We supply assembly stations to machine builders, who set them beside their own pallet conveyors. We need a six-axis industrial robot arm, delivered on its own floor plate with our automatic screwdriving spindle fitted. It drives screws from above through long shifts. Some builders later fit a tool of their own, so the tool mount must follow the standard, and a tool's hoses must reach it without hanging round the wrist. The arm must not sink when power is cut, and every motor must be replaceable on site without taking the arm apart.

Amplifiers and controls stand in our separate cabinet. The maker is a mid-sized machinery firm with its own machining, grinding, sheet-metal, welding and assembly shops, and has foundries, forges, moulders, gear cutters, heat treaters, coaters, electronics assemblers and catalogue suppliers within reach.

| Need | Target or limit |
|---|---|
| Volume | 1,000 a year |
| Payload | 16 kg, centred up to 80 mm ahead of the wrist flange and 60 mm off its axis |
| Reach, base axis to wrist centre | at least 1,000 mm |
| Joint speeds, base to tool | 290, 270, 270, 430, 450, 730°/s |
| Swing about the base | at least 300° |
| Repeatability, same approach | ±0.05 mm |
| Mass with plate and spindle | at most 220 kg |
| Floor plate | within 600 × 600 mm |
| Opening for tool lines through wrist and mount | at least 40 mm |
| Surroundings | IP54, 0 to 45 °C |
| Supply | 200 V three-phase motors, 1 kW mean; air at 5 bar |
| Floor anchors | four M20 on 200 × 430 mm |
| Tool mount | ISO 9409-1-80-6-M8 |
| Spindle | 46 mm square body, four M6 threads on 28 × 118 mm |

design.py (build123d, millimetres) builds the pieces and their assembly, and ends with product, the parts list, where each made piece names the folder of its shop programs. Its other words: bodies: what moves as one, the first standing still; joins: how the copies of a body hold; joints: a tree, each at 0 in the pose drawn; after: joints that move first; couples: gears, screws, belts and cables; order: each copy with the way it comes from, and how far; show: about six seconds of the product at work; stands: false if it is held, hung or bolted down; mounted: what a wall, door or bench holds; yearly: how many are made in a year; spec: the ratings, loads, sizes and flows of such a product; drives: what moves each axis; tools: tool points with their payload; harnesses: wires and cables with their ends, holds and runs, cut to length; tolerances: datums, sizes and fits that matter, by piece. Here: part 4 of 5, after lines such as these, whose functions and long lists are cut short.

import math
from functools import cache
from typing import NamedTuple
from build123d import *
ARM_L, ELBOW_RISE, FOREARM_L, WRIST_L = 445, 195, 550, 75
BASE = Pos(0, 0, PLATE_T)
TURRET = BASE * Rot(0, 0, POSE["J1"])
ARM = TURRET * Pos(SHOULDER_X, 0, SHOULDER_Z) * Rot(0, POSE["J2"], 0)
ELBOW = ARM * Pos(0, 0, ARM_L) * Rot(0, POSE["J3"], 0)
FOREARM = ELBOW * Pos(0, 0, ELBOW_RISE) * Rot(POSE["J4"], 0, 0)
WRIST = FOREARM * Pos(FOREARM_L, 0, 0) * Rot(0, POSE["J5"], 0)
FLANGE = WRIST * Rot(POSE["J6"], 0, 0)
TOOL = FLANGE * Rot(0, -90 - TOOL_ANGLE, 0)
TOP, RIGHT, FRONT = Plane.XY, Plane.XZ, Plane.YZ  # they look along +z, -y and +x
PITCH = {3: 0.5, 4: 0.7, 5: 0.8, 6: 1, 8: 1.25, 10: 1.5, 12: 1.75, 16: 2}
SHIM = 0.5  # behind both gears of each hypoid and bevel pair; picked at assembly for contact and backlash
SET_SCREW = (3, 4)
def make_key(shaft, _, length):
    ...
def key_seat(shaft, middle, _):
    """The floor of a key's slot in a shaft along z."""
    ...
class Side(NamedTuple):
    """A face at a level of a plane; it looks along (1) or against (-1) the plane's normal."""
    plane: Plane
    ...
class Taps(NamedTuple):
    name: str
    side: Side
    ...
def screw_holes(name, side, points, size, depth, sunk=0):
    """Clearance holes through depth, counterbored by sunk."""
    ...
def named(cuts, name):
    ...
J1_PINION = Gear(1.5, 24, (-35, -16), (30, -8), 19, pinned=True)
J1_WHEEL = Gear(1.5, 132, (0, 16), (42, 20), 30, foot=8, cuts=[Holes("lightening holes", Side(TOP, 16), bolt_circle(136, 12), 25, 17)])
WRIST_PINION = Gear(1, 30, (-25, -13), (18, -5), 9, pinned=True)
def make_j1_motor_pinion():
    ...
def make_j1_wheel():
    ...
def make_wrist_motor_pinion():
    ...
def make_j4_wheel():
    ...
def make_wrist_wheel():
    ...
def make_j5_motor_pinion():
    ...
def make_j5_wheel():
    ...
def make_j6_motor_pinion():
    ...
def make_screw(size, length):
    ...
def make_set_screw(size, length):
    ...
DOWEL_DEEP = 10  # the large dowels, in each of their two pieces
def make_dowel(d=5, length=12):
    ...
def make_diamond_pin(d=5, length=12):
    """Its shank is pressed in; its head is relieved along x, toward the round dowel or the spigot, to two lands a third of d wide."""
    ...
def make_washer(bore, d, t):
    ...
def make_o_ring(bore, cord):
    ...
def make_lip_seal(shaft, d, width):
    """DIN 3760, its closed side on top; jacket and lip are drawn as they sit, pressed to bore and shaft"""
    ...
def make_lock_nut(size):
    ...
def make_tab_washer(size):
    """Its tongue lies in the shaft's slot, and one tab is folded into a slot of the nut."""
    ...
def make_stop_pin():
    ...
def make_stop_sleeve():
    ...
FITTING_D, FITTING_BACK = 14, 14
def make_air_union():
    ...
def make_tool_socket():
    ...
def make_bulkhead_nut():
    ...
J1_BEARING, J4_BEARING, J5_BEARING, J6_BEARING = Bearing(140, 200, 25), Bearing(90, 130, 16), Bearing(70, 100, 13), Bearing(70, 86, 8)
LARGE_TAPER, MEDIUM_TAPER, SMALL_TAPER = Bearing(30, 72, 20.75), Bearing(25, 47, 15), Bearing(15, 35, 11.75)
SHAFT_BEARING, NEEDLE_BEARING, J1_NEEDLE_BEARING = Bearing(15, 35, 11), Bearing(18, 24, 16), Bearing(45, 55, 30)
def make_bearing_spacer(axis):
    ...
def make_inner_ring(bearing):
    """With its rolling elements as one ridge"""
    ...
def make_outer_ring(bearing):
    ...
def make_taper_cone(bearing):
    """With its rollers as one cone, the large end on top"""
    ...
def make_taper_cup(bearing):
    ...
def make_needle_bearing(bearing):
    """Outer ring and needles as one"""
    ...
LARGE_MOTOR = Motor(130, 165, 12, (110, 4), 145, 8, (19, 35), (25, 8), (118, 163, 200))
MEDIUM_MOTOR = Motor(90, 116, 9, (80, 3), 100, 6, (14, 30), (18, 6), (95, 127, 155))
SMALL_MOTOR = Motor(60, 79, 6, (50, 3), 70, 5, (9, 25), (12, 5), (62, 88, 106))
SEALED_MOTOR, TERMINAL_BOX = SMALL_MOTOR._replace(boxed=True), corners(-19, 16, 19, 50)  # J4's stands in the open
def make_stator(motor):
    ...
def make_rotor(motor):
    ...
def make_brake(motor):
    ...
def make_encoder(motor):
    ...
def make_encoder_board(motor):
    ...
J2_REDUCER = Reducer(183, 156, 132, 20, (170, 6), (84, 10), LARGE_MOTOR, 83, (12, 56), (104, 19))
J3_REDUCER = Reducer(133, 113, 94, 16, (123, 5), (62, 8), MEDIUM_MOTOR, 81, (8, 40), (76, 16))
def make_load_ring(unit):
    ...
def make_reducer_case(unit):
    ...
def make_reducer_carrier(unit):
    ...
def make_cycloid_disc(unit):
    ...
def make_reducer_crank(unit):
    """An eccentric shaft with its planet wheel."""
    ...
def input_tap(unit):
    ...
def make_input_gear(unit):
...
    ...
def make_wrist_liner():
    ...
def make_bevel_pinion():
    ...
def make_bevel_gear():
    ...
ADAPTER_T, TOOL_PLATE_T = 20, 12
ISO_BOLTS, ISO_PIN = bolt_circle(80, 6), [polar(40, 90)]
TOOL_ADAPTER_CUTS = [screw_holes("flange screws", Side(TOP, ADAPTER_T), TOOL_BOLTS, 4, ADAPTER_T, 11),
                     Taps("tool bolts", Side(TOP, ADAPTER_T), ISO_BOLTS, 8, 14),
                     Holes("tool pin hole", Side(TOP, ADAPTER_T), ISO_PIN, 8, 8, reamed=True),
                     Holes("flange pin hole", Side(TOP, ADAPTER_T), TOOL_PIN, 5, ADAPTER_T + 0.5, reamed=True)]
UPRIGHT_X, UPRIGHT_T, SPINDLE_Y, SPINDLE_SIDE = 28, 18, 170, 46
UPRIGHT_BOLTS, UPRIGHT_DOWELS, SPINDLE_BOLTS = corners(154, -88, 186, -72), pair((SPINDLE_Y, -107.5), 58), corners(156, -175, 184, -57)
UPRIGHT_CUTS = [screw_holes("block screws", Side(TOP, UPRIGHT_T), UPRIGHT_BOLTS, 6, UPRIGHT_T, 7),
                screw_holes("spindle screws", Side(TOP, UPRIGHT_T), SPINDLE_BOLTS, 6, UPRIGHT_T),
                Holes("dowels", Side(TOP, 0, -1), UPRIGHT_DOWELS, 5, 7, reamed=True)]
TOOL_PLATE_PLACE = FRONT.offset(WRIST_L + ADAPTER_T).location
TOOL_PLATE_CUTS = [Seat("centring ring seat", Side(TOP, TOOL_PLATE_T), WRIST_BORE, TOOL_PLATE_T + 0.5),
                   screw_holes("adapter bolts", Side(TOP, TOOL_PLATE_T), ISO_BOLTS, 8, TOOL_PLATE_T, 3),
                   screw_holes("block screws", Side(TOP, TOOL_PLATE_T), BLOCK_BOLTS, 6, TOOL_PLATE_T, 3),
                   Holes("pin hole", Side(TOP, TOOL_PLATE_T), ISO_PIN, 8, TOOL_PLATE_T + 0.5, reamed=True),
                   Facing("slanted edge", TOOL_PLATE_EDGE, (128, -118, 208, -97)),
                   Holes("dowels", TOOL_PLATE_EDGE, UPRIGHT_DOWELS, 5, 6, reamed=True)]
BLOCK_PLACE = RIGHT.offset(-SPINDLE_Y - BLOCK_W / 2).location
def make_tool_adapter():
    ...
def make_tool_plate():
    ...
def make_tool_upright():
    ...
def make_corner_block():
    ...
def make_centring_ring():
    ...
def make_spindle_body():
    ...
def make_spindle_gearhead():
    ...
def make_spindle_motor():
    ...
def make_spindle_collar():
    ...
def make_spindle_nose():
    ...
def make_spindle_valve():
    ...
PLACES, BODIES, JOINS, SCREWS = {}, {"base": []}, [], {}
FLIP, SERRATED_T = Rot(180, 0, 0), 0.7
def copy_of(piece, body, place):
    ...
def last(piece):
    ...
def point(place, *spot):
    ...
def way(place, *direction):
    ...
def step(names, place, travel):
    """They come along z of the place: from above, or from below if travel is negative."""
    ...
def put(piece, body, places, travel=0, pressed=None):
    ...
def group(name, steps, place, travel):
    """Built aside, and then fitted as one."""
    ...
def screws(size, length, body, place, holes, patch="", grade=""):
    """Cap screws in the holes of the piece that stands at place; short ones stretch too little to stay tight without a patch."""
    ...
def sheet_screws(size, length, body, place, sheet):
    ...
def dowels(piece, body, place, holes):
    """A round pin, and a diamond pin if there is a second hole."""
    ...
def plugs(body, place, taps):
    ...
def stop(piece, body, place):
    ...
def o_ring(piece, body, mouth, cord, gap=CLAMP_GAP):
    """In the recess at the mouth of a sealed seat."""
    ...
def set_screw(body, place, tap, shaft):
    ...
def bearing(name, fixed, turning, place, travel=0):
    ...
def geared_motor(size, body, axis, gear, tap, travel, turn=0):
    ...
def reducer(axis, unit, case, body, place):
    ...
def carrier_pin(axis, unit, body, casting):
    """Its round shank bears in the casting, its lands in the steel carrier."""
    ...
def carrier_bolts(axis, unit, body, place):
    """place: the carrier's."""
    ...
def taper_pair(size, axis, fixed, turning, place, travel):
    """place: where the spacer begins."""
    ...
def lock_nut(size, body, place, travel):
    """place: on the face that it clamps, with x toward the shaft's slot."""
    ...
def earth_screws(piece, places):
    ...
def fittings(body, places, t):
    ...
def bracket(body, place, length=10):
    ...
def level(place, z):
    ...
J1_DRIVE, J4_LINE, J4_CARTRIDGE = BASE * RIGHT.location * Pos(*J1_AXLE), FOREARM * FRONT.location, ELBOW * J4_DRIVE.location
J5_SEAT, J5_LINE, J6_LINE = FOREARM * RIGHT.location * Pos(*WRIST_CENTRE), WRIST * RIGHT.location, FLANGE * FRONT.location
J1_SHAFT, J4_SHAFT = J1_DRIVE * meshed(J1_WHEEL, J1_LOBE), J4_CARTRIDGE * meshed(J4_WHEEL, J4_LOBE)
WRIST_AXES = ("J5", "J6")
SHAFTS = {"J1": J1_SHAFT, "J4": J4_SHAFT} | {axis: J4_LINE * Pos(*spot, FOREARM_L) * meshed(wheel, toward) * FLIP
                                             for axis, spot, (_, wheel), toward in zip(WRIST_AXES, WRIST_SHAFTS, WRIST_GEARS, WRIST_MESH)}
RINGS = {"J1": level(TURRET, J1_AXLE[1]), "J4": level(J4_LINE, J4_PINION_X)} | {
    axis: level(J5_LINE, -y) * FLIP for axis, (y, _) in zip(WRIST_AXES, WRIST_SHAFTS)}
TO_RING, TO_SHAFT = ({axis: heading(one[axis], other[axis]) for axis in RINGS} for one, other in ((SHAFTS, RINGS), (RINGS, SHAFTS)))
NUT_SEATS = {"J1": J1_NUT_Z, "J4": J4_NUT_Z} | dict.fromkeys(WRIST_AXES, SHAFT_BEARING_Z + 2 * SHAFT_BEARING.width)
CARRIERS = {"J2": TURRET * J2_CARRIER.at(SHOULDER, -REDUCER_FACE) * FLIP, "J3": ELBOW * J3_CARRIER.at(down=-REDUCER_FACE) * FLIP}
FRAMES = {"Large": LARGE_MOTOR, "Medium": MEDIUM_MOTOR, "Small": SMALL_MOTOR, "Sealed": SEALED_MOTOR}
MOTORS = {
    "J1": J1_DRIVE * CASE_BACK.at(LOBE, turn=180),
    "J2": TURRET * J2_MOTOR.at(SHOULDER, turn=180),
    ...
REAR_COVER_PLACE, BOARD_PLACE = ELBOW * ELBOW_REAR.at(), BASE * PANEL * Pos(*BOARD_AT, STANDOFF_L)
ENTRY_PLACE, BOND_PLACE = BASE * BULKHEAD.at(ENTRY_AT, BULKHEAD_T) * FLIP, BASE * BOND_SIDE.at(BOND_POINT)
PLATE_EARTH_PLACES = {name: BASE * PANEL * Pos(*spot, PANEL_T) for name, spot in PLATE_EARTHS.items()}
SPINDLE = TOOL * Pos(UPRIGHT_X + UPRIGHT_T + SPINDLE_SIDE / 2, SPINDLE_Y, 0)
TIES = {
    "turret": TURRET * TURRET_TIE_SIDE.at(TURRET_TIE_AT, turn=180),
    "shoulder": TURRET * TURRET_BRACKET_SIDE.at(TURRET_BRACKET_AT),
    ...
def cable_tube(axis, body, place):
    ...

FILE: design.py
def build_turret():
    """Built upside down on the bench, and lowered into the base with its bearing and ring gear."""
    hub, neck = level(TURRET, J1_TOP), level(BASE, NECK_TOP)
    return [
        put("Turret", "turret", TURRET),
        *group("J1 hub", [
            put("J1 hub", "turret", hub),
            put("Dowel 12x20", "turret", TURRET * Pos(*TURRET_DOWEL[0], TURRET_SOLE - DOWEL_DEEP), 15, "J1 hub"),
            *cable_tube("J1", "turret", level(TURRET, TURRET_SOLE + 4))], hub, -20),
        screws(8, 30, "turret", hub, named(J1_HUB_CUTS, "turret bolts")),
        *group("J1 retainer", [put("J1 retainer", "base", neck), put("J1 seal", "base", level(neck, J1_SEAL_Z), 40, "J1 retainer")], hub, -145),
        step([copy_of("J1 bearing outer ring", "base", level(BASE, J1_BEARING_Z)),
              copy_of("J1 bearing inner ring", "turret", level(TURRET, J1_BEARING_Z))], hub, -105),
        put("J1 ring shim", "turret", level(TURRET, J1_BEARING_Z - SHIM), -80),
        put("J1 ring gear", "turret", RINGS["J1"], -100),
        screws(8, 35, "turret", RINGS["J1"], J1_RING_HOLES, grade="12.9"),
    ]


def retainer_screws(neck, side):
    """The front or the rear half, laid in under the turret, which is turned to clear the driver."""
    holes = J1_RETAINER_CUTS[0]._replace(points=[(x, y) for x, y in J1_RETAINER_BOLTS if x * side > 0])
    return {"put": screws(6, 20, "base", neck, holes)["put"], "path": [[0, 0, 28], [side * 220, 0, 0]]}


def build_base():
    neck, panel, lid = level(BASE, NECK_TOP), BASE * PANEL, level(BASE * RIGHT.location, LID_SIDE.level - MOTOR_LID.t)
    return [
        put("Mounting plate", "base", Pos(0, 0, 0)),
        put("Base", "base", BASE, 30),
        screws(16, 45, "base", BASE, screw_holes("", Side(TOP, FOOT_GRIP), FOOT_BOLTS, 16, FOOT_GRIP)),
        put("Tube seal", "base", level(BASE, TUBE_SEAL_TOP) * FLIP, -100, "Base"),
        plugs("base", BASE, named(BASE_JIG_CUTS, "oil vent")),
        o_ring("J1 O-ring", "base", neck, 1.5),
        *group("turret", build_turret(), BASE, 125),
        *[retainer_screws(neck, side) for side in (1, -1)],
        put("J1 needle bearing", "base", level(J1_DRIVE, J1_NEEDLE_Z), 40, "Base"),
        *group("J1 gear case", [
            put("J1 gear case", "base", J1_DRIVE),
            plugs("base", J1_DRIVE, named(GEAR_CASE_JIG_CUTS, "oil outlet")),
            *geared_motor("Large", "base", "J1", "J1 motor pinion", *J1_PINION.set_taps, 45, -J1_LOBE),
            screws(8, 25, "base", MOTORS["J1"], LARGE_MOTOR.holes, "sealing")], J1_DRIVE, 240),
        screws(8, 20, "base", J1_DRIVE, named(GEAR_CASE_CUTS, "base bolts")),
        *dowels("J1 gear case", "base", J1_DRIVE, named(GEAR_CASE_CUTS, "dowels")),
        *group("J1 gear cover", [
            put("J1 gear cover", "base", J1_DRIVE),
            *taper_pair("Large", "J1", "base", "J1 pinion", level(J1_DRIVE, J1_SPACER_Z), 30),
            *group("J1 pinion", [
                put("J1 hypoid pinion", "J1 pinion", J1_SHAFT),
                put("Shim 30x42", "J1 pinion", level(J1_SHAFT, J1_WHEEL_Z - SHIM), 90),
                put("Key 8x7x25", "J1 pinion", J1_SHAFT * key_seat(*J1_SET.key), 10),
                put("J1 wheel", "J1 pinion", level(J1_SHAFT, J1_WHEEL_Z + J1_WHEEL.foot), 90)], J1_DRIVE, -70),
            *lock_nut(J1_SET.nut, "J1 pinion", level(J1_SHAFT, J1_NUT_Z), 15),
            put("J1 bearing cap", "base", level(J1_DRIVE, COVER_TOP), 20),
            screws(5, 12, "base", level(J1_DRIVE, COVER_TOP), BEARING_CAP_CUTS[0]),
            *[plugs("base", J1_DRIVE, named(GEAR_COVER_CUTS, port)) for port in ("oil plug", "oil inlet")]], J1_DRIVE, 120),
        screws(8, 20, "base", J1_DRIVE, named(GEAR_COVER_CUTS, "screw heads")),
        *earth_screws("Earth screw", [BASE * BASE_RIGHT.at(EARTH_POINT)]),
    ], [
        put("Cable entry seal", "base", ENTRY_PLACE, 20, "Base"),
        *earth_screws("Bonding screw", [BOND_PLACE]),
        *group("connector plate", [
            put("Connector plate", "base", panel),
            put("Stand-off", "base", [panel * Pos(*spot) for spot in shifted(BOARD_BOLTS, BOARD_AT)], -15, "Connector plate"),
            *earth_screws("Bonding screw", list(PLATE_EARTH_PLACES.values())),
            put("Backup board", "base", BOARD_PLACE, 10),
            screws(3, 10, "base", BOARD_PLACE, screw_holes("", Side(TOP, BOARD_T), BOARD_BOLTS, 3, BOARD_T)),
            put("Robot cable socket", "base", panel * Pos(*SOCKET_AT), -20),
            screws(4, 8, "base", panel * Pos(*SOCKET_AT), SOCKET_HOLES, "sealing"),
            put("Signal socket", "base", panel * Pos(*SIGNAL_AT), -20),
            screws(3, 10, "base", panel * Pos(*SIGNAL_AT), SIGNAL_HOLES, "sealing"),
            *fittings("base", {piece: panel * Pos(*spot) * FLIP for piece, spot in INLETS.items()}, PANEL_T),
            put("Battery box", "base", panel * Pos(*BATTERY_AT), -20),
            screws(4, 8, "base", panel * Pos(*BATTERY_AT), BATTERY_HOLES, "sealing"),
            put("Connector plate gasket", "base", level(panel, PANEL_T), 40)], panel, -45),
        screws(5, 12, "base", panel, screw_holes("", Side(TOP, 0, -1), REAR_BOLTS, 5, PANEL_T)),
        {**put("J1 motor lid", "base", lid), "path": [[0, 4, 0], [0, 0, 15], [0, 40, 0]]},
        screws(5, 10, "base", lid, screw_holes("", Side(TOP, 0, -1), LID_BOLTS, 5, MOTOR_LID.t)),
        {**put("J1 motor cover", "base", BASE * MOTOR_COVER_PLACE), "from": [1, 0, 0], "travel": 60},
        *[screws(5, 12, "base", BASE * MOTOR_COVER_PLACE, holes) for holes in MOTOR_COVER_CUTS],
    ]


def build_shoulder():
    j2, j3 = ARM * ARM_J2.at(), ARM * ARM_J3.at(ELBOW_AXIS)
    return [
        carrier_pin("J2", J2_REDUCER, "turret", "Turret"),
        plugs("turret", TURRET, named(TURRET_CUTS, "grease outlet")),
        *bracket("turret", TIES["turret"]),
        *group("lower arm", [
            put("Lower arm", "lower arm", ARM),
            put("Core plug", "lower arm", [ARM * ARM_PLUGS.at(spot, 7) for spot in CORE_HOLES], 15, "Lower arm"),
            put("Core plug", "lower arm", ARM * ARM_RECESS.at(ELBOW_AXIS, 6), 35, "Lower arm"),
            put("J3 end cap", "lower arm", ARM * J3_FLOOR.at(ELBOW_AXIS), 30, "Lower arm"),
            *[plugs("lower arm", ARM, named(ARM_JIG_CUTS, f"{axis} grease inlet")) for axis in CARRIERS],
            *stop("Lower arm", "lower arm", ARM * ARM_BUFFER.at(J2_BUFFER)),
            *reducer("J2", J2_REDUCER, j2, "turret", CARRIERS["J2"]),
            screws(6, 25, "lower arm", j2, J2_REDUCER.case_holes),
            *reducer("J3", J3_REDUCER, j3, "elbow", CARRIERS["J3"]),
            screws(5, 20, "lower arm", j3, J3_REDUCER.case_holes),
            *[each for tie in ("lower", "upper") for each in (put("Arm cable bracket", "lower arm", TIES[tie], 25),
                                                             sheet_screws(6, 12, "lower arm", TIES[tie], ARM_BRACKET))]], j2, -90),
        *carrier_bolts("J2", J2_REDUCER, "turret", CARRIERS["J2"]),
        *geared_motor("Large", "turret", "J2", "J2 input gear", input_tap(J2_REDUCER), 110),
        screws(8, 25, "turret", MOTORS["J2"], LARGE_MOTOR.holes),
        put("Turret cable bracket", "turret", TIES["shoulder"], 15),
        sheet_screws(6, 12, "turret", TIES["shoulder"], TURRET_BRACKET),
    ]


def build_elbow():
    front, hub = level(J4_LINE, ELBOW_FRONT.level), level(J4_LINE, J4_HUB_X)
    return [
        *group("elbow", [
            put("Elbow housing", "elbow", ELBOW),
            carrier_pin("J3", J3_REDUCER, "elbow", "Elbow housing"),
            *stop("Elbow housing", "elbow", ELBOW * ELBOW_BUFFER.at((J3_STOP_R, 0))),
            plugs("elbow", ELBOW, named(ELBOW_CUTS, "grease outlet")),
            bearing("J4 bearing", "elbow", "forearm", level(J4_LINE, J4_BEARING_X), 30),
            o_ring("J4 retainer O-ring", "elbow", front, 1.5),
            put("J4 retainer", "elbow", front, 15),
            put("J4 seal", "elbow", level(front, 4), 20, "J4 retainer"),
            screws(5, 16, "elbow", front, J4_RETAINER_CUTS[0]),
            put("J4 hub", "forearm", hub, 50),
            put("J4 ring shim", "forearm", level(J4_LINE, J4_BEARING_X - SHIM), -125),
            put("J4 ring gear", "forearm", RINGS["J4"], -125),
            screws(6, 35, "forearm", RINGS["J4"], J4_RING_CUTS[0]),
            put("Elbow cable bracket", "elbow", TIES["elbow"], 15),
            sheet_screws(5, 10, "elbow", TIES["elbow"], ELBOW_BRACKET)], MOTORS["J3"], 60),
        *carrier_bolts("J3", J3_REDUCER, "elbow", CARRIERS["J3"]),
        *geared_motor("Medium", "elbow", "J3", "J3 input gear", input_tap(J3_REDUCER), 105),
        screws(6, 20, "elbow", MOTORS["J3"], MEDIUM_MOTOR.holes),
        *cable_tube("J4", "forearm", level(J4_LINE, FOREARM_X)),
    ]


def build_wrist_body():
    face, front, rear = level(J6_LINE, WRIST_L), level(J6_LINE, BODY_FRONT.level), WRIST * BODY_REAR.at()
    return [
        put("Wrist body", "wrist", WRIST),
        put("J5 seal ring", "wrist", level(J5_LINE, HOUSING_INSIDE.level - SEAL_RING_L), 25, "Wrist body"),
        put("Diamond pin", "wrist", WRIST * TRUNNION_STEP.at(J5_RING_PIN[0], 6), 25, "Wrist body"),
        *taper_pair("Small", "J6", "wrist", "J6 idler", level(J5_LINE, J6_SPACER_Z), 115),
        *group("bevel pinion", [
            put("J6 bevel pinion", "J6 idler", J5_LINE),
            put("Shim 15x21", "J6 idler", level(J5_LINE, IDLER_Z - SHIM), 65)], J5_LINE, -160),
        put("Wrist plug", "wrist", WRIST * BODY_LEFT.at(down=6), 15, "Wrist body"),
        o_ring("Wrist body O-ring", "wrist", front, 1.5),
        o_ring("Wrist body O-ring", "wrist", rear, 1.5, gap=0),
        *group("flange", [
            put("J6 retainer", "wrist", front),
            put("J6 seal", "wrist", level(front, 3), 10, "J6 retainer"),
            put("Tool flange", "flange", face, 20),
            bearing("J6 bearing", "wrist", "flange", level(J6_LINE, J6_BEARING_X), -15),
            put("Flange O-ring", "flange", level(J6_LINE, BEVEL_TAPS.side.level + GLAND_R), -15),
            put("J6 gear shim", "flange", level(J6_LINE, J6_BEARING_X - SHIM), -15),
            put("J6 bevel gear", "flange", J6_LINE, -15),
            put("Liner seal", "flange", level(J6_LINE, LINER_SEAL_X), -20),
            screws(4, 16, "flange", face, TOOL_FLANGE_CUTS[0])], J6_LINE, 50),
        screws(3, 10, "wrist", front, J6_RETAINER_CUTS[0]),
        put("Wrist liner", "wrist", rear, 90),
        screws(3, 10, "wrist", rear, WRIST_LINER_CUTS[0]),
    ]


def build_wrist_shafts():
    keeper = level(J4_LINE, MOTOR_PLATE_END + GEAR_POCKET - KEEPER.t)
    steps = [put("Bearing keeper", "forearm", keeper)]
    for axis, piece, (_, gear) in zip(WRIST_AXES, ("J5 wheel", "Wrist wheel"), WRIST_GEARS):
        body, shaft, wheel = f"{axis} pinion", SHAFTS[axis], level(SHAFTS[axis], SHAFT_END) * FLIP
        steps += [
            *group(body, [
                put(f"{axis} hypoid pinion", body, shaft),
                put("Shim 15x21", body, level(shaft, SHAFT_BEARING_Z - SHIM), 55),
                *[bearing("Shaft bearing", "forearm", body, level(shaft, SHAFT_BEARING_Z + k * SHAFT_BEARING.width), 55) for k in range(2)],
                *lock_nut(J5_SET.nut, body, level(shaft, NUT_SEATS[axis]), 30),
                put("Key 4x4x14", body, shaft * key_seat(*J5_SET.key), 6)], shaft, -30),
            put(piece, body, wheel, -25),
            set_screw(body, wheel, *gear.set_taps, gear.bore)]
    needles = [level(SHAFTS[axis], FOREARM_L - NEEDLE_X - NEEDLE_BEARING.width) for axis in WRIST_AXES]
    return [put("Needle bearing", "forearm", needles, 165, "Wrist housing"), *group("wrist shafts", steps, keeper, -215),
            screws(5, 16, "forearm", keeper, KEEPER_CUTS[0])]


def build_forearm():
    plate, retainer = level(J4_LINE, FOREARM_END), FOREARM * HOUSING_INSIDE.at(WRIST_CENTRE)
    wrist_unit = [
        put("Wrist housing", "forearm", FOREARM),
        plugs("forearm", FOREARM, named(HOUSING_CUTS, "oil plugs")),
        bearing("J5 bearing", "forearm", "wrist", level(retainer, -J5_BEARING.width), 25),
        o_ring("J5 retainer O-ring", "forearm", retainer, 1.5),
        put("J5 retainer", "forearm", retainer, 15),
        put("J5 seal", "forearm", level(retainer, 2), 10, "J5 retainer"),
        screws(4, 10, "forearm", retainer, J5_RETAINER_CUTS[0]),
        *group("wrist body", build_wrist_body(), retainer, 45),
        put("J5 ring shim", "wrist", level(RINGS["J5"], J5_RING_BACK - SHIM), -50),
        put("J5 ring gear", "wrist", RINGS["J5"], -50),
        screws(5, 20, "wrist", RINGS["J5"], J5_RING_CUTS[0]),
        put("Shim 15x21", "J6 idler", level(J5_LINE, TRUNNION.level), 45),
        put("J6 ring gear", "J6 idler", RINGS["J6"], -45),
        *lock_nut(1, "J6 idler", level(RINGS["J6"], J6_HUB[0]) * FLIP, 30),
        *build_wrist_shafts(),
        *group("wrist cover", [
            put("Wrist cover", "forearm", FOREARM),
            put("Wrist cover O-ring", "forearm", FOREARM * COVER_SPIGOT.at(down=COVER_GROOVE[0] + COVER_GROOVE[1] / 2), 10)], J5_SEAT, 15),
        screws(4, 10, "forearm", FOREARM, named(WRIST_COVER_CUTS, "screws")),
        *dowels("Wrist housing", "forearm", FOREARM, named(HOUSING_CUTS, "dowels")),
        put("Wrist motor plate", "forearm", plate, -15),
        screws(6, 20, "forearm", plate, named(MOTOR_PLATE_CUTS, "housing bolts")),
    ]
    turns = -WRIST_MESH[0], 180 - WRIST_MESH[1]
    for axis, piece, (gear, _), turn in zip(WRIST_AXES, ("J5 motor pinion", "J6 motor pinion"), WRIST_GEARS, turns):
        wrist_unit += [*geared_motor("Small", "forearm", axis, piece, *gear.set_taps, 35, turn),
                       screws(5, 14, "forearm", MOTORS[axis], SMALL_MOTOR.holes)]
    return [
        *group("forearm", [
            put("Forearm", "forearm", FOREARM),
            put("Grommet", "forearm", FOREARM * GROMMET_SIDE.at(GROMMET_AT), 40, "Forearm"),
            *dowels("Forearm", "forearm", FOREARM, named(FOREARM_CUTS, "dowels")),
            *group("wrist unit", wrist_unit, J4_LINE, 125),
            put("Washer M8", "forearm", [J4_LINE * Pos(*spot, HOUSING_FLANGE_X) for spot in WRIST_BOLTS], 10),
            screws(8, 55, "forearm", J4_LINE, screw_holes("", Side(TOP, HOUSING_FLANGE_X + WASHER_T), WRIST_BOLTS, 8, WASHER_T))], J4_LINE, 20),
        screws(6, 80, "forearm", RINGS["J4"], J4_RING_CUTS[1], "sealing"),
    ]

def build_j4_drive():
    (x, y), bend = OUTLET_FOLD.start, OUTLET_BRACKET.radius + BRACKET_T
    outlets = {piece: TIES["outlet"] * Pos(x + bend, y + along, bend + out) * Rot(0, 90, 0) for piece, (along, out) in OUTLETS.items()}
    return [
        *dowels("Elbow housing", "elbow", ELBOW, named(ELBOW_CUTS, "cartridge dowels")),
        *group("J4 cartridge", [
            put("J4 cartridge", "elbow", J4_CARTRIDGE),
            *taper_pair("Medium", "J4", "elbow", "J4 pinion", level(J4_CARTRIDGE, J4_SPACER_Z), 25),
            *group("J4 pinion", [
                put("J4 hypoid pinion", "J4 pinion", J4_SHAFT),
                put("Shim 25x35", "J4 pinion", level(J4_SHAFT, J4_WHEEL_Z - SHIM), 65),
                put("Key 8x7x14", "J4 pinion", J4_SHAFT * key_seat(*J4_SET.key), 8),
                put("J4 wheel", "J4 pinion", level(J4_SHAFT, J4_WHEEL_Z), 65)], J4_CARTRIDGE, -50),
            *lock_nut(J4_SET.nut, "J4 pinion", level(J4_SHAFT, J4_NUT_Z), 20),
            put("End cap", "elbow", level(J4_CARTRIDGE, CARTRIDGE_TOP), 12, "J4 cartridge"),
            *geared_motor("Sealed", "elbow", "J4", "Wrist motor pinion", *WRIST_PINION.set_taps, 70),
            screws(5, 14, "elbow", MOTORS["J4"], SMALL_MOTOR.holes, "sealing")], J4_CARTRIDGE, 85),
        screws(5, 16, "elbow", J4_CARTRIDGE, named(CARTRIDGE_CUTS, "screws")),
        *group("rear cover", [
            put("Elbow rear cover", "elbow", REAR_COVER_PLACE),
            put("Tube seal", "elbow", level(REAR_COVER_PLACE, -4), 15, "Elbow rear cover"),
            put("J4 O-ring", "elbow", level(REAR_COVER_PLACE, -3.7), -10),
            plugs("elbow", REAR_COVER_PLACE, REAR_COVER_CUTS[2])], REAR_COVER_PLACE, 25),
        screws(5, 12, "elbow", REAR_COVER_PLACE, REAR_COVER_CUTS[0]),
        *group("outlets", [put("Outlet bracket", "elbow", TIES["outlet"]), *fittings("elbow", outlets, BRACKET_T)], TIES["outlet"], 15),
        sheet_screws(5, 10, "elbow", TIES["outlet"], OUTLET_BRACKET),
        *bracket("elbow", TIES["back"]),
        *bracket("elbow", TIES["rear"]),
    ]


def close_forearm():
    JOINS.append(["Forearm cover end seal-1", "Wrist motor plate-1", "glue"])
    return [put("Forearm cover gasket", "forearm", level(FOREARM * RIGHT.location, BAY_FACE), 70),
            *[{**put(piece, "forearm", FOREARM), "from": way(J5_SEAT), "travel": 70} for piece in ("Forearm cover end seal", "Forearm cover")],
            screws(4, 16, "forearm", FOREARM, FOREARM_COVER_CUTS[1], "locking")]


def build_tool():
    face, plate, upright = level(J6_LINE, WRIST_L), FLANGE * TOOL_PLATE_PLACE, TOOL * FRONT.offset(UPRIGHT_X).location
    return [
        put("Diamond pin", "flange", face * TOOL_FLANGE_CUTS[2].side.at(TOOL_PIN[0], 6, 90), 15, "Tool flange"),
        put("Tool adapter", "flange", face, 15),
        screws(4, 16, "flange", face, TOOL_ADAPTER_CUTS[0]),
        put("Dowel 8x20", "flange", face * Pos(*ISO_PIN[0], ADAPTER_T - 8), 15, "Tool adapter"),
        *group("screwdriver", [
            put("Tool plate", "flange", plate),
            put("Centring ring", "flange", plate, 25, "Tool plate"),
            *dowels("Tool plate", "flange", plate, named(TOOL_PLATE_CUTS, "dowels")),
            put("Tool upright", "flange", upright, 40),
            put("Corner block", "flange", FLANGE * BLOCK_PLACE, -70),
            screws(6, 25, "flange", upright, UPRIGHT_CUTS[0]),
            screws(6, 20, "flange", plate, named(TOOL_PLATE_CUTS, "block screws")),
            step([copy_of(f"Spindle {part}", "flange", SPINDLE) for part in ("body", "gearhead", "motor", "collar", "nose")]
                 + [copy_of("Spindle valve", "flange", level(SPINDLE, 44))], upright, 30),
            screws(6, 25, "flange", upright, screw_holes("", Side(TOP, 0, -1), SPINDLE_BOLTS, 6, UPRIGHT_T))], plate, 20),
        screws(8, 20, "flange", plate, TOOL_PLATE_CUTS[1]),
    ]


BASE_STEPS, PANEL_STEPS = build_base()
ORDER = [*BASE_STEPS, *build_shoulder(), *build_elbow(), *build_forearm(), *build_j4_drive(), *PANEL_STEPS, *close_forearm(), *build_tool()]


# ----------------------------------------------------------------------------------------------------------- wiring
# Size and copy of each axis' motor, its wire and its amps
WIRING = {1: ("Large", 1, "1.5 mm2", 10), 2: ("Large", 2, "1.5 mm2", 10), 3: ("Medium", 1, "0.75 mm2", 5.5),
          4: ("Sealed", 1, "AWG22", 2.6), 5: ("Small", 1, "AWG22", 2.6), 6: ("Small", 2, "AWG22", 2.6)}
MOTOR_CORES = {"U": "red", "V": "white", "W": "black", "PE": "green-yellow", "BKP": "orange", "BKM": "blue"}
PLUG_EXITS = {2: (0, -0.7, -0.7), 3: (0, 0.7, -0.7), 4: (0, -1, 0)}  # of the angled plugs
ENCODER_COLOURS = ("red", "black", "orange", "white", "blue", "grey")  # the last is the screen's drain wire
TOOL_LINES = {"+24V": "white", "0V": "brown", "RI1": "green", "RI2": "yellow", "RO1": "grey", "RO2": "pink", "HBK": "blue", "PPABN": "red"}
CONTACT_PITCH, CONDUIT = 5, "conduit 16"


def leads(place, *spots):
    return [point(place, *spot) for spot in spots]


def wire_end(on, by, place):
    return {"on": on, "by": by, "at": point(place), "out": way(place), "row": way(place, 1, 0, 0)}


def tie(on, place):
    return {"tie": on, "at": point(place), "along": way(place, 1, 0, 0)}


def breakout(place, spot, along):
    return {"at": point(place, *spot), "along": way(place, *along)}


def board_end(reference):
    return {"board": "Backup board-1", "ref": reference}


def contacts(on, by, place, count, per_row, pitch, amps):
    rows = math.ceil(count / per_row)
    pins = {str(k + 1): point(place, (k % per_row - (per_row - 1) / 2) * pitch, (k // per_row - (rows - 1) / 2) * pitch, 0) for k in range(count)}
    return wire_end(on, by, place) | {"pins": pins, "amps": amps}


def socket_end(first_row, motors, amps):
    """Contacts at the back of the robot cable's socket, a row of six to a motor, counted from below."""
    place = BASE * PANEL * Pos(*SOCKET_AT, 8) * Pos(0, (first_row + motors / 2 - 5.5) * CONTACT_PITCH)
    return contacts("Robot cable socket-1", "ferrule", place, 6 * motors, 6, CONTACT_PITCH, amps)


def tool_ends(number):
    """The backs of the air union and the tool socket on the base (1) or on the elbow (2)."""
    air, lines = (level(PLACES[piece][number - 1], -FITTING_BACK) * FLIP for piece in ("Air union", "Tool socket"))
    return {f"air{number}": wire_end(f"Air union-{number}", "fitting", air),
            f"tool{number}": contacts(f"Tool socket-{number}", "solder", lines, len(TOOL_LINES), 3, 3, 2)}


def earth_ring(screw, place, turn):
    """A ring terminal under the screw's head; the wire leaves it at the angle turn."""
    return wire_end(screw, "ring M6", level(place, SERRATED_T) * Rot(0, 0, turn + 180) * Rot(0, -90, 0))


def entry(harness):
    place = BASE * BULKHEAD.at(ENTRY_AT, BULKHEAD_T / 2)
    return {"by": "Cable entry seal-1", "at": point(place, *ENTRY_HOLES[harness][0]), "along": way(place), "after": "Cable entry seal-1"}


def motor_ends(axes):
    ends = {}
    for axis in axes:
        size, number = WIRING[axis][:2]
        power, signal = (MOTORS[f"J{axis}"] * socket for socket in FRAMES[size].sockets)
        brake, cap = (f"{size} motor {part}-{number}" for part in ("brake", "encoder"))
        small, extra = size == "Small", {"keyed": f"marker sleeve J{axis}", "fitted_in_place": axis > 4}
        if axis in PLUG_EXITS:
            extra["exit"] = way(MOTORS[f"J{axis}"], *PLUG_EXITS[axis])
        ends[f"motor{axis}"] = (wire_end(cap, "Micro-Fit 2x3", power) if small else wire_end(brake, "M17 6", power)) | extra
        ends[f"encoder{axis}"] = wire_end(cap, "JST PA 6" if small else "M12 8", signal) | extra
    return ends


def run(start, length, points, finish, cover=None):
    return {"via": [start, length, *points, finish]} | ({"cover": cover} if cover else {})


def motor_wires(end, *axes):
    wires = []
    for row, axis in enumerate(axes):
        gauge, amps = WIRING[axis][2:]
        for pin, (core, colour) in enumerate(MOTOR_CORES.items(), 1):
            size, load = ("AWG24", 0.4) if core.startswith("BK") else (gauge, 0 if core == "PE" else amps)
            wires.append([core if core == "PE" else f"{core}{axis}", f"{end}.{6 * row + pin}", f"motor{axis}.{pin}",
                          f"{size} {colour} PTFE flex 600 V", load])
    return wires


def encoder_cable(axis):
    cores = [[name, str(pin), str(k + 1), ENCODER_COLOURS[k] + " 0.14 mm2" * (k < 2), 0.15 if k < 2 else 0.02]
             for k, (name, pin) in enumerate(ENCODER_PINS[axis].items())]
    return {"kind": "3x2x0.08 spiral-screened twisted-pair PTFE robot cable", "d": 3, "from": "board", "to": f"encoder{axis}", "cores": cores}


def coil(place, wide, high, turns):
    """Points on the loops of a spare length of lead, which hang from the origin."""
    return leads(place, *[(wide / 2 * math.sin(k * math.pi / 8), k * 0.35, high / 2 * (math.cos(k * math.pi / 8) - 1))
                          for k in range(1, int(16 * turns))])


def spindle_lead(name, part, start, length, path, kind, d):
    """It hangs coiled on the spindle until the cell's dress pack joins it to the spindle's own controller, which is left out."""
    *points, tip = path
    hose = "hose" in kind
    ends = {"unit": wire_end(f"Spindle {part}-1", "fitting" if hose else "lead", SPINDLE * start),
            "tip": {"by": "open", "body": "flange", "at": tip, "out": [round(a - b, 3) for a, b in zip(points[-1], tip)]}}
    return {"name": name, "ends": ends, "runs": [run("unit", length, points, "tip") | {"dressed": not hose}],
            "cables": [{"kind": kind, "d": d, "from": "unit", "to": "tip"}]}


UPPER_AXES, ON_BAR, LAST_BRACKET = range(2, 7), Pos(0, 2, 23), last("Cable bracket")
SIGNAL_WIRES = [("AWG22 red", 0.9), ("AWG22 black", 0.9)] + 6 * [("AWG24 white", 0.02), ("AWG24 blue", 0.02)]
ARM_HOLDS = {
    "base": entry("Arm"),
    "turret": tie("Cable bracket-1", TIES["turret"] * ON_BAR),
    "shoulder": tie("Turret cable bracket-1", TIES["shoulder"] * Pos(11, -16, 53.5) * Rot(0, -23.5, 0)),
    "lower": tie("Arm cable bracket-1", TIES["lower"] * ON_BAR),
    "upper": tie("Arm cable bracket-2", TIES["upper"] * ON_BAR),
    "elbow": tie("Elbow cable bracket-1", TIES["elbow"] * Pos(-20, -53.5, 27)),
    "back": tie("Cable bracket-2", TIES["back"] * Pos(-7, 3.5, 23)),
    "outlet": tie("Outlet bracket-1", TIES["outlet"] * Pos(-2, 25, 23)),
    "rear": tie("Cable bracket-3", TIES["rear"] * Pos(0, 7.5, 23)),
    "bay": {"by": "Grommet-1", "at": point(FOREARM * GROMMET_SIDE.at(GROMMET_AT, 3)), "along": way(J5_SEAT)},
    "fork": breakout(FOREARM, (195, -67, 0), (-1, 0, 0)),
}
# Through J1 and J4 the cores lie loose and greased in a wide sleeve, so that each twists by itself, over some 320 mm of the axis:
# 540 and 590 degrees a metre, of the 600 that a 3 mm cable bears. The harness is a wearing part.
ARM_RUNS = [
    run("socket", 140, leads(BASE, (-142, -58, 75), (-140, -25, 45)), "base", "ties"),
    run("heavy", 150, leads(BASE, (-135, -55, 95), (-138, -22, 50)), "base"),
    run("board", 125, leads(BASE, (-128, 22, 92), (-140, 22, 50)), "base"),
    run("air1", 140, leads(BASE, (-137, -4, 78)), "base"),
    run("tool1", 140, leads(BASE, (-138, -22, 85)), "base"),
    run("base", 508, leads(BASE, (-42, -9, 37), (-6, -12, 62), (0, -6, 160), (2, 0, 320), (-2, 2, 378)), "turret", "sleeve"),
    run("turret", 200, leads(TURRET, (-98, 30, 400), (-70, 85, 400)), "motor2", "sleeve"),
    run("turret", 255, leads(TURRET, (-104, 35, 394), (-65, 115, 392)), "encoder2"),
    run("turret", 380, leads(TURRET, (-122, 0, 405), (-152, -15, 397), (-165, -42, 371), (-151, -72, 346), (-113, -95, 330), (-52, -122, 326)),
        "shoulder", CONDUIT),
    run("shoulder", 420, leads(TURRET, (100, -202, 346), (126, -213, 385), (112, -215, 427), (78, -215, 459), (37, -215, 489), (-5, -205, 525)),
        "lower", CONDUIT),
    run("lower", 180, leads(ARM, (-121, -170, 230)), "upper", CONDUIT),
    run("upper", 440, leads(ARM, (-100, -190, 386), (-66, -212, 421), (29, -215, 439), (100, -190, 442), (122, -125, 450)), "elbow", CONDUIT),
    run("elbow", 332, leads(ELBOW, (108, 0, 32), (80, 20, 48), (30, 8, 53), (-36, -10, 52), (-66, -10, 68)), "back", "braid"),
    run("back", 144, leads(ELBOW, (-85, 56, 84), (-100, 36, 60)), "motor3", "sleeve"),
    run("back", 119, leads(ELBOW, (-68, 60, 68)), "encoder3"),
    run("back", 102, [], "outlet", "braid"),
    run("outlet", 86, [], "air2"),
    run("outlet", 77, [], "tool2", "shrink"),
    run("outlet", 182, leads(ELBOW, (-55, 150, 115)), "motor4", "sleeve"),
    run("outlet", 202, leads(ELBOW, (-55, 155, 108)), "encoder4"),
    run("outlet", 172, leads(ELBOW, (-80, 134, 152), (-82, 122, 185)), "rear", "braid"),
    run("rear", 458, leads(FOREARM, (-76, 22, -6), (-56, -2, 0), (60, 0, 0), (200, 3, 0), (266, 5, 0), (282, -12, 0)), "bay", "sleeve"),
    run("bay", 116, leads(FOREARM, (277, -64, 0), (250, -75, 0)), "fork", "sleeve"),
    *[run("fork", 70, leads(FOREARM, (170, -67, side * 14)), f"motor{axis}") for axis, side in ((5, 1), (6, -1))],
    *[run("fork", 100, leads(FOREARM, (160, -67, side * 24)), f"encoder{axis}") for axis, side in ((5, 1), (6, -1))],
]
HARNESSES = [
    {"name": "Arm", "after": LAST_BRACKET, "holds": ARM_HOLDS, "runs": ARM_RUNS,
     "ends": {"socket": socket_end(0, 4, 10), "heavy": socket_end(6, 1, 40), "board": board_end("J2"), **tool_ends(1), **tool_ends(2),
              **motor_ends(UPPER_AXES)},
     "wires": motor_wires("heavy", 2) + motor_wires("socket", 3, 4, 5, 6) + [
         [name, f"tool1.{pin}", f"tool2.{pin}", f"AWG26 {colour} PTFE flex 600 V", 0.7 if pin < 3 else 0.2]
         for pin, (name, colour) in enumerate(TOOL_LINES.items(), 1)],
     "cables": [*map(encoder_cable, UPPER_AXES), {"kind": "black PU hose 6x4", "d": 6, "from": "air1", "to": "air2"}]},
    {"name": "J1", "after": LAST_BRACKET, "ends": {"socket": socket_end(9, 1, 40), "board": board_end("J3"), **motor_ends([1])},
     "holds": {"base": entry("J1")},
     "runs": [run("socket", 185, leads(BASE, (-120, -45, 128), (-116, 5, 100), (-130, 14, 58)), "base", "sleeve"),
              run("board", 121, leads(BASE, (-135, 50, 60), (-133, 22, 41)), "base"),
              run("base", 90, [], "motor1", "sleeve"), run("base", 125, [], "encoder1")],
     "wires": motor_wires("socket", 1), "cables": [encoder_cable(1)]},
    {"name": "Signals", "after": "Battery box-1",
     "ends": {"socket": contacts("Signal socket-1", "solder", BASE * PANEL * Pos(*SIGNAL_AT, 8), len(SIGNAL_PINS), 4, 3.5, 7),
              "board": board_end("J1")},
     "runs": [run("socket", 150, leads(BASE, (-150, 10, 138), (-140, 40, 100), (-136, 30, 70)), "board", "twisted")],
     "wires": [[name, f"socket.{pin}", f"board.{pin}", *wire] for wire, (name, pin) in zip(SIGNAL_WIRES, SIGNAL_PINS.items())]},
    {"name": "Battery", "after": "Battery box-1",
     "ends": {"box": wire_end("Battery box-1", "lead", BASE * PANEL * Pos(*BATTERY_AT, 8)) | {"pitch": 4}, "board": board_end("J4")},
     "runs": [run("box", 75, leads(BASE, (-148, 48, 118)), "board")],
     "wires": [["BAT", "box.1", "board.1", "AWG24 red", 0.01], ["GND", "box.2", "board.2", "AWG24 black", 0.01]]},
    {"name": "Earth",
     "ends": {"stud": earth_ring("Earth screw-1", BASE * BASE_RIGHT.at(EARTH_POINT), 156),
              "cell": {"by": "open", "at": point(BASE, -255, -130, 14), "out": [0.8, 0, 0.6]}},
     "runs": [run("stud", 128, leads(BASE, (-170, -122, 62), (-202, -125, 50)), "cell")],
     "wires": [["PE", "stud.1", "cell.1", "6 mm2 green-yellow"]]},
    {"name": "Plate earth", "after": "Battery box-1",
     "ends": {"socket": wire_end("Robot cable socket-1", "ferrule", BASE * PANEL * Pos(*SOCKET_AT, 8) * Pos(0, -37)),
              "plate": earth_ring("Bonding screw-2", PLATE_EARTH_PLACES["socket"], 90)},
     "runs": [run("socket", 90, leads(BASE, (-152, -50, 76), (-158, -36, 96)), "plate")],
     "wires": [["PE", "socket.1", "plate.1", "2.5 mm2 green-yellow flex"]]},
    {"name": "Earth strap", "after": "Bonding screw-1",
     "ends": {"base": earth_ring("Bonding screw-1", BOND_PLACE, 135), "plate": earth_ring("Bonding screw-3", PLATE_EARTH_PLACES["strap"], -30)},
     "runs": [run("base", 90, leads(BASE, (-152, 36, 146)), "plate")],
     "wires": [["PE", "base.1", "plate.1", "2.5 mm2 green-yellow flex"]]},
    spindle_lead("Spindle encoder lead", "motor", Pos(38, 0, 250) * Rot(0, 90, 0), 0,
                 coil(SPINDLE * Pos(53, 0, 250) * Rot(0, -6, 0), 46, 82, 2.3), "servo lead", 4.5),
    spindle_lead("Spindle power lead", "motor", Pos(-30, -18, 232) * Rot(0, -90, 0), 0,
                 leads(SPINDLE, (-48, -20, 212), (-43, -22, 160), (-33, -27, 124), (-17, -29, 105), (-17, -27, 70), (-18, -20, 14), (-18, 12, -12), (0, 26, -12))
                 + coil(SPINDLE * Pos(36, 24, -10) * Rot(0, -24, 0), 60, 132, 4.3), "servo lead", 4.5),
    spindle_lead("Spindle air hose", "valve", Pos(0, -32, 22) * FLIP, 170,
                 leads(SPINDLE, (13, -30, -14), (34, -28, -47), (44, -28, -84), (37, -28, -131)), "blue PU hose 4x2.5", 4),
]


def copies(piece, shape):
    return [place * shape for place in PLACES[piece]]


if __name__ == "__main__":
    assembly = Compound(children=[
        *copies("Mounting plate", make_mounting_plate()),  # Mounting plate
        *copies("Base", make_base()),  # Base
        *copies("Tube seal", make_lip_seal(62, 80, 8)),  # Tube seal
        *copies("Oil plug with sealing patch", make_set_screw(8, 8)),  # Oil plug with sealing patch
        *copies("Cable entry seal", make_cable_entry_seal()),  # Cable entry seal
        *copies("J1 ring gear", make_hypoid_ring(J1_SET, TO_SHAFT["J1"], [J1_RING_HOLES])),  # J1 ring gear
        *copies("J1 ring shim", make_washer(140.2, 154, SHIM)),  # J1 ring shim
        *copies("J1 bearing outer ring", make_outer_ring(J1_BEARING)),  # J1 bearing outer ring
        *copies("J1 bearing inner ring", make_inner_ring(J1_BEARING)),  # J1 bearing inner ring
        *copies("J1 retainer", make_j1_retainer()),  # J1 retainer
        *copies("J1 seal", make_lip_seal(155, 180, 15)),  # J1 seal
        *copies("J1 O-ring", make_o_ring(200, 1.5)),  # J1 O-ring
        *copies("J1 hub", make_j1_hub()),  # J1 hub
        *copies("Cable tube", make_cable_tube()),  # Cable tube
        *copies("Tube O-ring", make_o_ring(59.4, 1.5)),  # Tube O-ring
        *copies("J1 needle bearing", make_needle_bearing(J1_NEEDLE_BEARING)),  # J1 needle bearing
        *copies("J1 gear case", make_j1_gear_case()),  # J1 gear case
        *copies("Large motor stator", make_stator(LARGE_MOTOR)),  # Large motor stator
        *copies("Large motor brake", make_brake(LARGE_MOTOR)),  # Large motor brake
        *copies("Large motor encoder", make_encoder(LARGE_MOTOR)),  # Large motor encoder
        *copies("Large motor encoder board", make_encoder_board(LARGE_MOTOR)),  # Large motor encoder board
        *copies("Large motor rotor", make_rotor(LARGE_MOTOR)),  # Large motor rotor
        *copies("J1 motor pinion", make_j1_motor_pinion()),  # J1 motor pinion
        *copies("Set screw with locking patch", make_set_screw(*SET_SCREW)),  # Set screw with locking patch
        *copies("Large motor O-ring", make_o_ring(107, 1.5)),  # Large motor O-ring
        *copies("Dowel", make_dowel()),  # Dowel
        *copies("Diamond pin", make_diamond_pin()),  # Diamond pin
        *copies("J1 gear cover", make_j1_gear_cover()),  # J1 gear cover
        *copies("Large taper bearing outer ring", make_taper_cup(LARGE_TAPER)),  # Large taper bearing outer ring
        *copies("Large taper bearing inner ring", make_taper_cone(LARGE_TAPER)),  # Large taper bearing inner ring
        *copies("J1 bearing spacer", make_bearing_spacer("J1")),  # J1 bearing spacer
        *copies("J1 hypoid pinion", make_hypoid_pinion(J1_SET, "J1")),  # J1 hypoid pinion
        *copies("Shim 30x42", make_washer(30.2, 42, SHIM)),  # Shim 30x42
        *copies("Key 8x7x25", make_key(*J1_SET.key)),  # Key 8x7x25
        *copies("J1 wheel", make_j1_wheel()),  # J1 wheel
        *copies("Tab washer MB6", make_tab_washer(6)),  # Tab washer MB6
        *copies("Lock nut KM6", make_lock_nut(6)),  # Lock nut KM6
        *copies("J1 bearing cap", make_j1_bearing_cap()),  # J1 bearing cap
        *copies("J1 motor cover", make_j1_motor_cover()),  # J1 motor cover
        *copies("Earth lock washer", make_washer(6.4, 11, SERRATED_T)),  # Earth lock washer
        *copies("Earth screw", make_screw(6, 12)),  # Earth screw
        *copies("Bonding screw", make_screw(6, 8)),  # Bonding screw
        *copies("Connector plate", make_connector_plate()),  # Connector plate
        *copies("Stand-off", make_washer(3, 4.2, STANDOFF_L)),  # Stand-off
        *copies("Backup board", make_backup_board()),  # Backup board
        *copies("Robot cable socket", make_socket()),  # Robot cable socket
        *copies("Battery box", make_battery_box()),  # Battery box
        *copies("Signal socket", make_signal_socket()),  # Signal socket
        *copies("Air union", make_air_union()),  # Air union
        *copies("Tool socket", make_tool_socket()),  # Tool socket
        *copies("Bulkhead nut", make_bulkhead_nut()),  # Bulkhead nut
        *copies("Connector plate gasket", make_connector_plate_gasket()),  # Connector plate gasket
        *copies("J1 motor lid", make_j1_motor_lid()),  # J1 motor lid
        *copies("Dowel 12x20", make_dowel(12, 20)),  # Dowel 12x20
        *copies("Dowel 8x20", make_dowel(8, 20)),  # Dowel 8x20
        *copies("Diamond pin 12x20", make_diamond_pin(12, 20)),  # Diamond pin 12x20
        *copies("Diamond pin 8x20", make_diamond_pin(8, 20)),  # Diamond pin 8x20
        *copies("Turret", make_turret()),  # Turret
        *copies("Cable bracket", make_cable_bracket()),  # Cable bracket
        *copies("Lower arm", make_lower_arm()),  # Lower arm
        *copies("Core plug", make_core_plug()),  # Core plug
        *copies("J3 end cap", make_end_cap(*J3_CAP)),  # J3 end cap
        *copies("Stop pin", make_stop_pin()),  # Stop pin
        *copies("Stop sleeve", make_stop_sleeve()),  # Stop sleeve
        *copies("J2 reducer case", make_reducer_case(J2_REDUCER)),  # J2 reducer case
        *copies("J2 reducer carrier", make_reducer_carrier(J2_REDUCER)),  # J2 reducer carrier
        *copies("J2 cycloid disc", make_cycloid_disc(J2_REDUCER)),  # J2 cycloid disc
        *copies("J2 reducer crank", make_reducer_crank(J2_REDUCER)),  # J2 reducer crank
        *copies("J2 reducer O-ring", make_o_ring(152, 2)),  # J2 reducer O-ring
        *copies("J2 load ring", make_load_ring(J2_REDUCER)),  # J2 load ring
        *copies("J3 reducer case", make_reducer_case(J3_REDUCER)),  # J3 reducer case
        *copies("J3 reducer carrier", make_reducer_carrier(J3_REDUCER)),  # J3 reducer carrier
        *copies("J3 cycloid disc", make_cycloid_disc(J3_REDUCER)),  # J3 cycloid disc
        *copies("J3 reducer crank", make_reducer_crank(J3_REDUCER)),  # J3 reducer crank
        *copies("J3 reducer O-ring", make_o_ring(109, 2)),  # J3 reducer O-ring
        *copies("J3 load ring", make_load_ring(J3_REDUCER)),  # J3 load ring
        *copies("Arm cable bracket", make_arm_cable_bracket()),  # Arm cable bracket
        *copies("J2 input gear", make_input_gear(J2_REDUCER)),  # J2 input gear
        *copies("Turret cable bracket", make_turret_cable_bracket()),  # Turret cable bracket
        *copies("Elbow housing", make_elbow_housing()),  # Elbow housing
        *copies("J4 bearing outer ring", make_outer_ring(J4_BEARING)),  # J4 bearing outer ring
        *copies("J4 bearing inner ring", make_inner_ring(J4_BEARING)),  # J4 bearing inner ring
        *copies("J4 retainer O-ring", make_o_ring(130, 1.5)),  # J4 retainer O-ring
        *copies("J4 retainer", make_j4_retainer()),  # J4 retainer
        *copies("J4 seal", make_lip_seal(105, 125, 12)),  # J4 seal
        *copies("J4 hub", make_j4_hub()),  # J4 hub
        *copies("J4 ring shim", make_washer(90.2, 104, SHIM)),  # J4 ring shim
        *copies("J4 ring gear", make_hypoid_ring(J4_SET, TO_SHAFT["J4"], J4_RING_CUTS)),  # J4 ring gear
        *copies("Elbow cable bracket", make_elbow_cable_bracket()),  # Elbow cable bracket
        *copies("Medium motor stator", make_stator(MEDIUM_MOTOR)),  # Medium motor stator
        *copies("Medium motor brake", make_brake(MEDIUM_MOTOR)),  # Medium motor brake
        *copies("Medium motor encoder", make_encoder(MEDIUM_MOTOR)),  # Medium motor encoder
        *copies("Medium motor encoder board", make_encoder_board(MEDIUM_MOTOR)),  # Medium motor encoder board
        *copies("Medium motor rotor", make_rotor(MEDIUM_MOTOR)),  # Medium motor rotor
        *copies("J3 input gear", make_input_gear(J3_REDUCER)),  # J3 input gear
        *copies("Medium motor O-ring", make_o_ring(77, 1.5)),  # Medium motor O-ring
        *copies("Wrist housing", make_wrist_housing()),  # Wrist housing
        *copies("J5 bearing outer ring", make_outer_ring(J5_BEARING)),  # J5 bearing outer ring
        *copies("J5 bearing inner ring", make_inner_ring(J5_BEARING)),  # J5 bearing inner ring
        *copies("J5 retainer O-ring", make_o_ring(100, 1.5)),  # J5 retainer O-ring
        *copies("J5 retainer", make_j5_retainer()),  # J5 retainer
        *copies("J5 seal", make_lip_seal(85, 95, 4)),  # J5 seal
        *copies("Wrist body", make_wrist_body()),  # Wrist body
        *copies("J5 seal ring", make_j5_seal_ring()),  # J5 seal ring
        *copies("Small taper bearing outer ring", make_taper_cup(SMALL_TAPER)),  # Small taper bearing outer ring
        *copies("Small taper bearing inner ring", make_taper_cone(SMALL_TAPER)),  # Small taper bearing inner ring
        *copies("J6 bearing spacer", make_bearing_spacer("J6")),  # J6 bearing spacer
        *copies("J6 bevel pinion", make_bevel_pinion()),  # J6 bevel pinion
        *copies("Shim 15x21", make_washer(15.2, 21, SHIM)),  # Shim 15x21
        *copies("Wrist plug", make_core_plug()),  # Wrist plug
        *copies("Wrist body O-ring", make_o_ring(86, 1.5)),  # Wrist body O-ring

        *copies("J6 retainer", make_j6_retainer()),  # J6 retainer
        *copies("J6 seal", make_lip_seal(75, 85, 5)),  # J6 seal
        *copies("Tool flange", make_tool_flange()),  # Tool flange
        *copies("J6 bearing outer ring", make_outer_ring(J6_BEARING)),  # J6 bearing outer ring
        *copies("J6 bearing inner ring", make_inner_ring(J6_BEARING)),  # J6 bearing inner ring
        *copies("Flange O-ring", make_o_ring(J6_BEARING.bore - 2 * GLAND_R - 1.5, 1.5)),  # Flange O-ring
        *copies("J6 gear shim", make_washer(70.2, 75, SHIM)),  # J6 gear shim
        *copies("J6 bevel gear", make_bevel_gear()),  # J6 bevel gear
        *copies("Liner seal", make_o_ring(52.7, 1.8)),  # Liner seal
        *copies("Wrist liner", make_wrist_liner()),  # Wrist liner
        *copies("J5 ring shim", make_washer(70.2, 78, SHIM)),  # J5 ring shim
        *copies("J5 ring gear", make_hypoid_ring(J5_SET, TO_SHAFT["J5"], J5_RING_CUTS)),  # J5 ring gear
        *copies("J6 ring gear", make_hypoid_ring(J6_SET, TO_SHAFT["J6"], spline=IDLER_SPLINE)),  # J6 ring gear
        *copies("Tab washer MB2", make_tab_washer(2)),  # Tab washer MB2
        *copies("Lock nut KM2", make_lock_nut(2)),  # Lock nut KM2
        *copies("Bearing keeper", make_bearing_keeper()),  # Bearing keeper
        *copies("J5 hypoid pinion", make_hypoid_pinion(J5_SET, "J5")),  # J5 hypoid pinion
        *copies("Shaft bearing outer ring", make_outer_ring(SHAFT_BEARING)),  # Shaft bearing outer ring
        *copies("Shaft bearing inner ring", make_inner_ring(SHAFT_BEARING)),  # Shaft bearing inner ring
        *copies("Tab washer MB1", make_tab_washer(1)),  # Tab washer MB1
        *copies("Lock nut KM1", make_lock_nut(1)),  # Lock nut KM1
        *copies("Key 4x4x14", make_key(*J5_SET.key)),  # Key 4x4x14
        *copies("J5 wheel", make_j5_wheel()),  # J5 wheel
        *copies("Wrist wheel", make_wrist_wheel()),  # Wrist wheel
        *copies("J6 hypoid pinion", make_hypoid_pinion(J6_SET, "J6")),  # J6 hypoid pinion
        *copies("Needle bearing", make_needle_bearing(NEEDLE_BEARING)),  # Needle bearing
        *copies("Wrist cover", make_wrist_cover()),  # Wrist cover
        *copies("Wrist cover O-ring", make_o_ring(130.8, 2)),  # Wrist cover O-ring
        *copies("Wrist motor plate", make_wrist_motor_plate()),  # Wrist motor plate
        *copies("Small motor stator", make_stator(SMALL_MOTOR)),  # Small motor stator
        *copies("Small motor brake", make_brake(SMALL_MOTOR)),  # Small motor brake
        *copies("Small motor encoder", make_encoder(SMALL_MOTOR)),  # Small motor encoder
        *copies("Small motor encoder board", make_encoder_board(SMALL_MOTOR)),  # Small motor encoder board
        *copies("Small motor rotor", make_rotor(SMALL_MOTOR)),  # Small motor rotor
        *copies("Wrist motor pinion", make_wrist_motor_pinion()),  # Wrist motor pinion
        *copies("J5 motor pinion", make_j5_motor_pinion()),  # J5 motor pinion
        *copies("J6 motor pinion", make_j6_motor_pinion()),  # J6 motor pinion
        *copies("Small motor O-ring", make_o_ring(47, 1.5)),  # Small motor O-ring
        *copies("Forearm", make_forearm()),  # Forearm
        *copies("Washer M8", make_washer(8.4, 16, WASHER_T)),  # Washer M8
        *copies("Grommet", make_grommet()),  # Grommet
        *copies("J4 cartridge", make_j4_cartridge()),  # J4 cartridge
        *copies("Medium taper bearing outer ring", make_taper_cup(MEDIUM_TAPER)),  # Medium taper bearing outer ring
        *copies("Medium taper bearing inner ring", make_taper_cone(MEDIUM_TAPER)),  # Medium taper bearing inner ring
        *copies("J4 bearing spacer", make_bearing_spacer("J4")),  # J4 bearing spacer
        *copies("J4 hypoid pinion", make_hypoid_pinion(J4_SET, "J4")),  # J4 hypoid pinion
        *copies("Shim 25x35", make_washer(25.2, 35, SHIM)),  # Shim 25x35
        *copies("Key 8x7x14", make_key(*J4_SET.key)),  # Key 8x7x14
        *copies("J4 wheel", make_j4_wheel()),  # J4 wheel
        *copies("Tab washer MB5", make_tab_washer(5)),  # Tab washer MB5
        *copies("Lock nut KM5", make_lock_nut(5)),  # Lock nut KM5
        *copies("End cap", make_end_cap(MEDIUM_TAPER.d, 7)),  # End cap
        *copies("Sealed motor stator", make_stator(SEALED_MOTOR)),  # Sealed motor stator
        *copies("Sealed motor brake", make_brake(SEALED_MOTOR)),  # Sealed motor brake
        *copies("Sealed motor encoder", make_encoder(SEALED_MOTOR)),  # Sealed motor encoder
        *copies("Sealed motor encoder board", make_encoder_board(SEALED_MOTOR)),  # Sealed motor encoder board
        *copies("Sealed motor rotor", make_rotor(SEALED_MOTOR)),  # Sealed motor rotor
        *copies("Elbow rear cover", make_elbow_rear_cover()),  # Elbow rear cover
        *copies("J4 O-ring", make_o_ring(156.8, 2)),  # J4 O-ring
        *copies("Outlet bracket", make_outlet_bracket()),  # Outlet bracket
        *copies("Forearm cover gasket", make_forearm_cover_gasket()),  # Forearm cover gasket
        *copies("Forearm cover end seal", make_forearm_cover_end_seal()),  # Forearm cover end seal
        *copies("Forearm cover", make_forearm_cover()),  # Forearm cover
        *copies("Tool adapter", make_tool_adapter()),  # Tool adapter
        *copies("Tool plate", make_tool_plate()),  # Tool plate
        *copies("Tool upright", make_tool_upright()),  # Tool upright
        *copies("Centring ring", make_centring_ring()),  # Centring ring
        *copies("Corner block", make_corner_block()),  # Corner block
        *copies("Spindle body", make_spindle_body()),  # Spindle body
        *copies("Spindle gearhead", make_spindle_gearhead()),  # Spindle gearhead
        *copies("Spindle motor", make_spindle_motor()),  # Spindle motor
        *copies("Spindle collar", make_spindle_collar()),  # Spindle collar
        *copies("Spindle nose", make_spindle_nose()),  # Spindle nose
        *copies("Spindle valve", make_spindle_valve()),  # Spindle valve
        *copies("Screw M3x10 with locking patch", make_screw(3, 10)),  # Screw M3x10 with locking patch
        *copies("Screw M3x10 with sealing patch", make_screw(3, 10)),  # Screw M3x10 with sealing patch
        *copies("Screw M4x8 with sealing patch", make_screw(4, 8)),  # Screw M4x8 with sealing patch
        *copies("Screw M4x10 with locking patch", make_screw(4, 10)),  # Screw M4x10 with locking patch
        *copies("Screw M4x16", make_screw(4, 16)),  # Screw M4x16
        *copies("Screw M4x16 with locking patch", make_screw(4, 16)),  # Screw M4x16 with locking patch
        *copies("Screw M5x10 with locking patch", make_screw(5, 10)),  # Screw M5x10 with locking patch
        *copies("Screw M5x12 with locking patch", make_screw(5, 12)),  # Screw M5x12 with locking patch
        *copies("Screw M5x14", make_screw(5, 14)),  # Screw M5x14
        *copies("Screw M5x14 with sealing patch", make_screw(5, 14)),  # Screw M5x14 with sealing patch
        *copies("Screw M5x16", make_screw(5, 16)),  # Screw M5x16
        *copies("Screw M5x20", make_screw(5, 20)),  # Screw M5x20
        *copies("Screw M6x12 with locking patch", make_screw(6, 12)),  # Screw M6x12 with locking patch
        *copies("Screw M6x20", make_screw(6, 20)),  # Screw M6x20
        *copies("Screw M6x25", make_screw(6, 25)),  # Screw M6x25
        *copies("Screw M6x35", make_screw(6, 35)),  # Screw M6x35
        *copies("Screw M6x80 with sealing patch", make_screw(6, 80)),  # Screw M6x80 with sealing patch
        *copies("Screw M8x20", make_screw(8, 20)),  # Screw M8x20
        *copies("Screw M8x25 with sealing patch", make_screw(8, 25)),  # Screw M8x25 with sealing patch
        *copies("Screw M8x25", make_screw(8, 25)),  # Screw M8x25
        *copies("Screw M8x30", make_screw(8, 30)),  # Screw M8x30
        *copies("Screw M8x35 class 12.9", make_screw(8, 35)),  # Screw M8x35 class 12.9
        *copies("Screw M8x55", make_screw(8, 55)),  # Screw M8x55
        *copies("Screw M10x35 class 12.9", make_screw(10, 35)),  # Screw M10x35 class 12.9
        *copies("Screw M16x45", make_screw(16, 45)),  # Screw M16x45
    ])


# ---------------------------------------------------------------------------------------------------------- product
YELLOW, BLACK = "#ecc012 paint", "#262628 paint"
A356, BAR, GEAR_STEEL, SHEET_STEEL = "aluminium A356", "aluminium 6061-T6", "case-hardening steel 16MnCr5", "steel DC01"
S355 = "structural steel S355"


def threads(cuts):
    return [{"male": False, "d": cut.size, "pitch": PITCH[cut.size], "from": point(cut.side.at(spot)), "to": point(cut.side.at(spot, cut.depth))}
            for cut in cuts if isinstance(cut, Taps) for spot in cut.points]


def axial_thread(male, d, pitch, start, end):
    return [{"male": male, "d": d, "pitch": pitch, "from": [0, 0, start], "to": [0, 0, end]}]


def made(material, finish, *names):
    return {name: {"folder": name.lower().replace(" ", "_"), "material": material, "finish": finish} for name in names}


def bought(name, grams, finish="steel", material="steel", tapped=()):
    return {"bought": name, "grams": grams, "finish": finish, "material": material, "threads": list(tapped)}


def rubber(name, grams, grade="FKM", tapped=()):
    return bought(name, grams, "black rubber", f"rubber {grade}", tapped)


def motor_pieces(size, name, grams, cap):
    shares = (("stator", 0.55, BLACK), ("rotor", 0.2, "steel"), ("brake", 0.21, BLACK), ("encoder", 0.035, cap),
              ("encoder board", 0.005, "green plastic"))
    return {f"{size} motor {part}": bought(name, round(grams * share), finish) for part, share, finish in shares}


def reducer_pieces(axis, unit, name, grams):
    return {f"{axis} reducer case": bought(name, round(grams * 0.34), "blackened steel"),
            f"{axis} reducer carrier": bought(name, round(grams * 0.4), tapped=threads([unit.carrier_taps])),
            f"{axis} cycloid disc": bought(name, round(grams * 0.085)),
            f"{axis} reducer crank": bought(name, round(grams * 0.023)),
            f"{axis} input gear": bought(name, round(grams * 0.021), tapped=threads([input_tap(unit)]))}


def bearing_pieces(piece, name, grams):
    return {f"{piece} {ring} ring": bought(name, grams // 2) for ring in ("inner", "outer")}
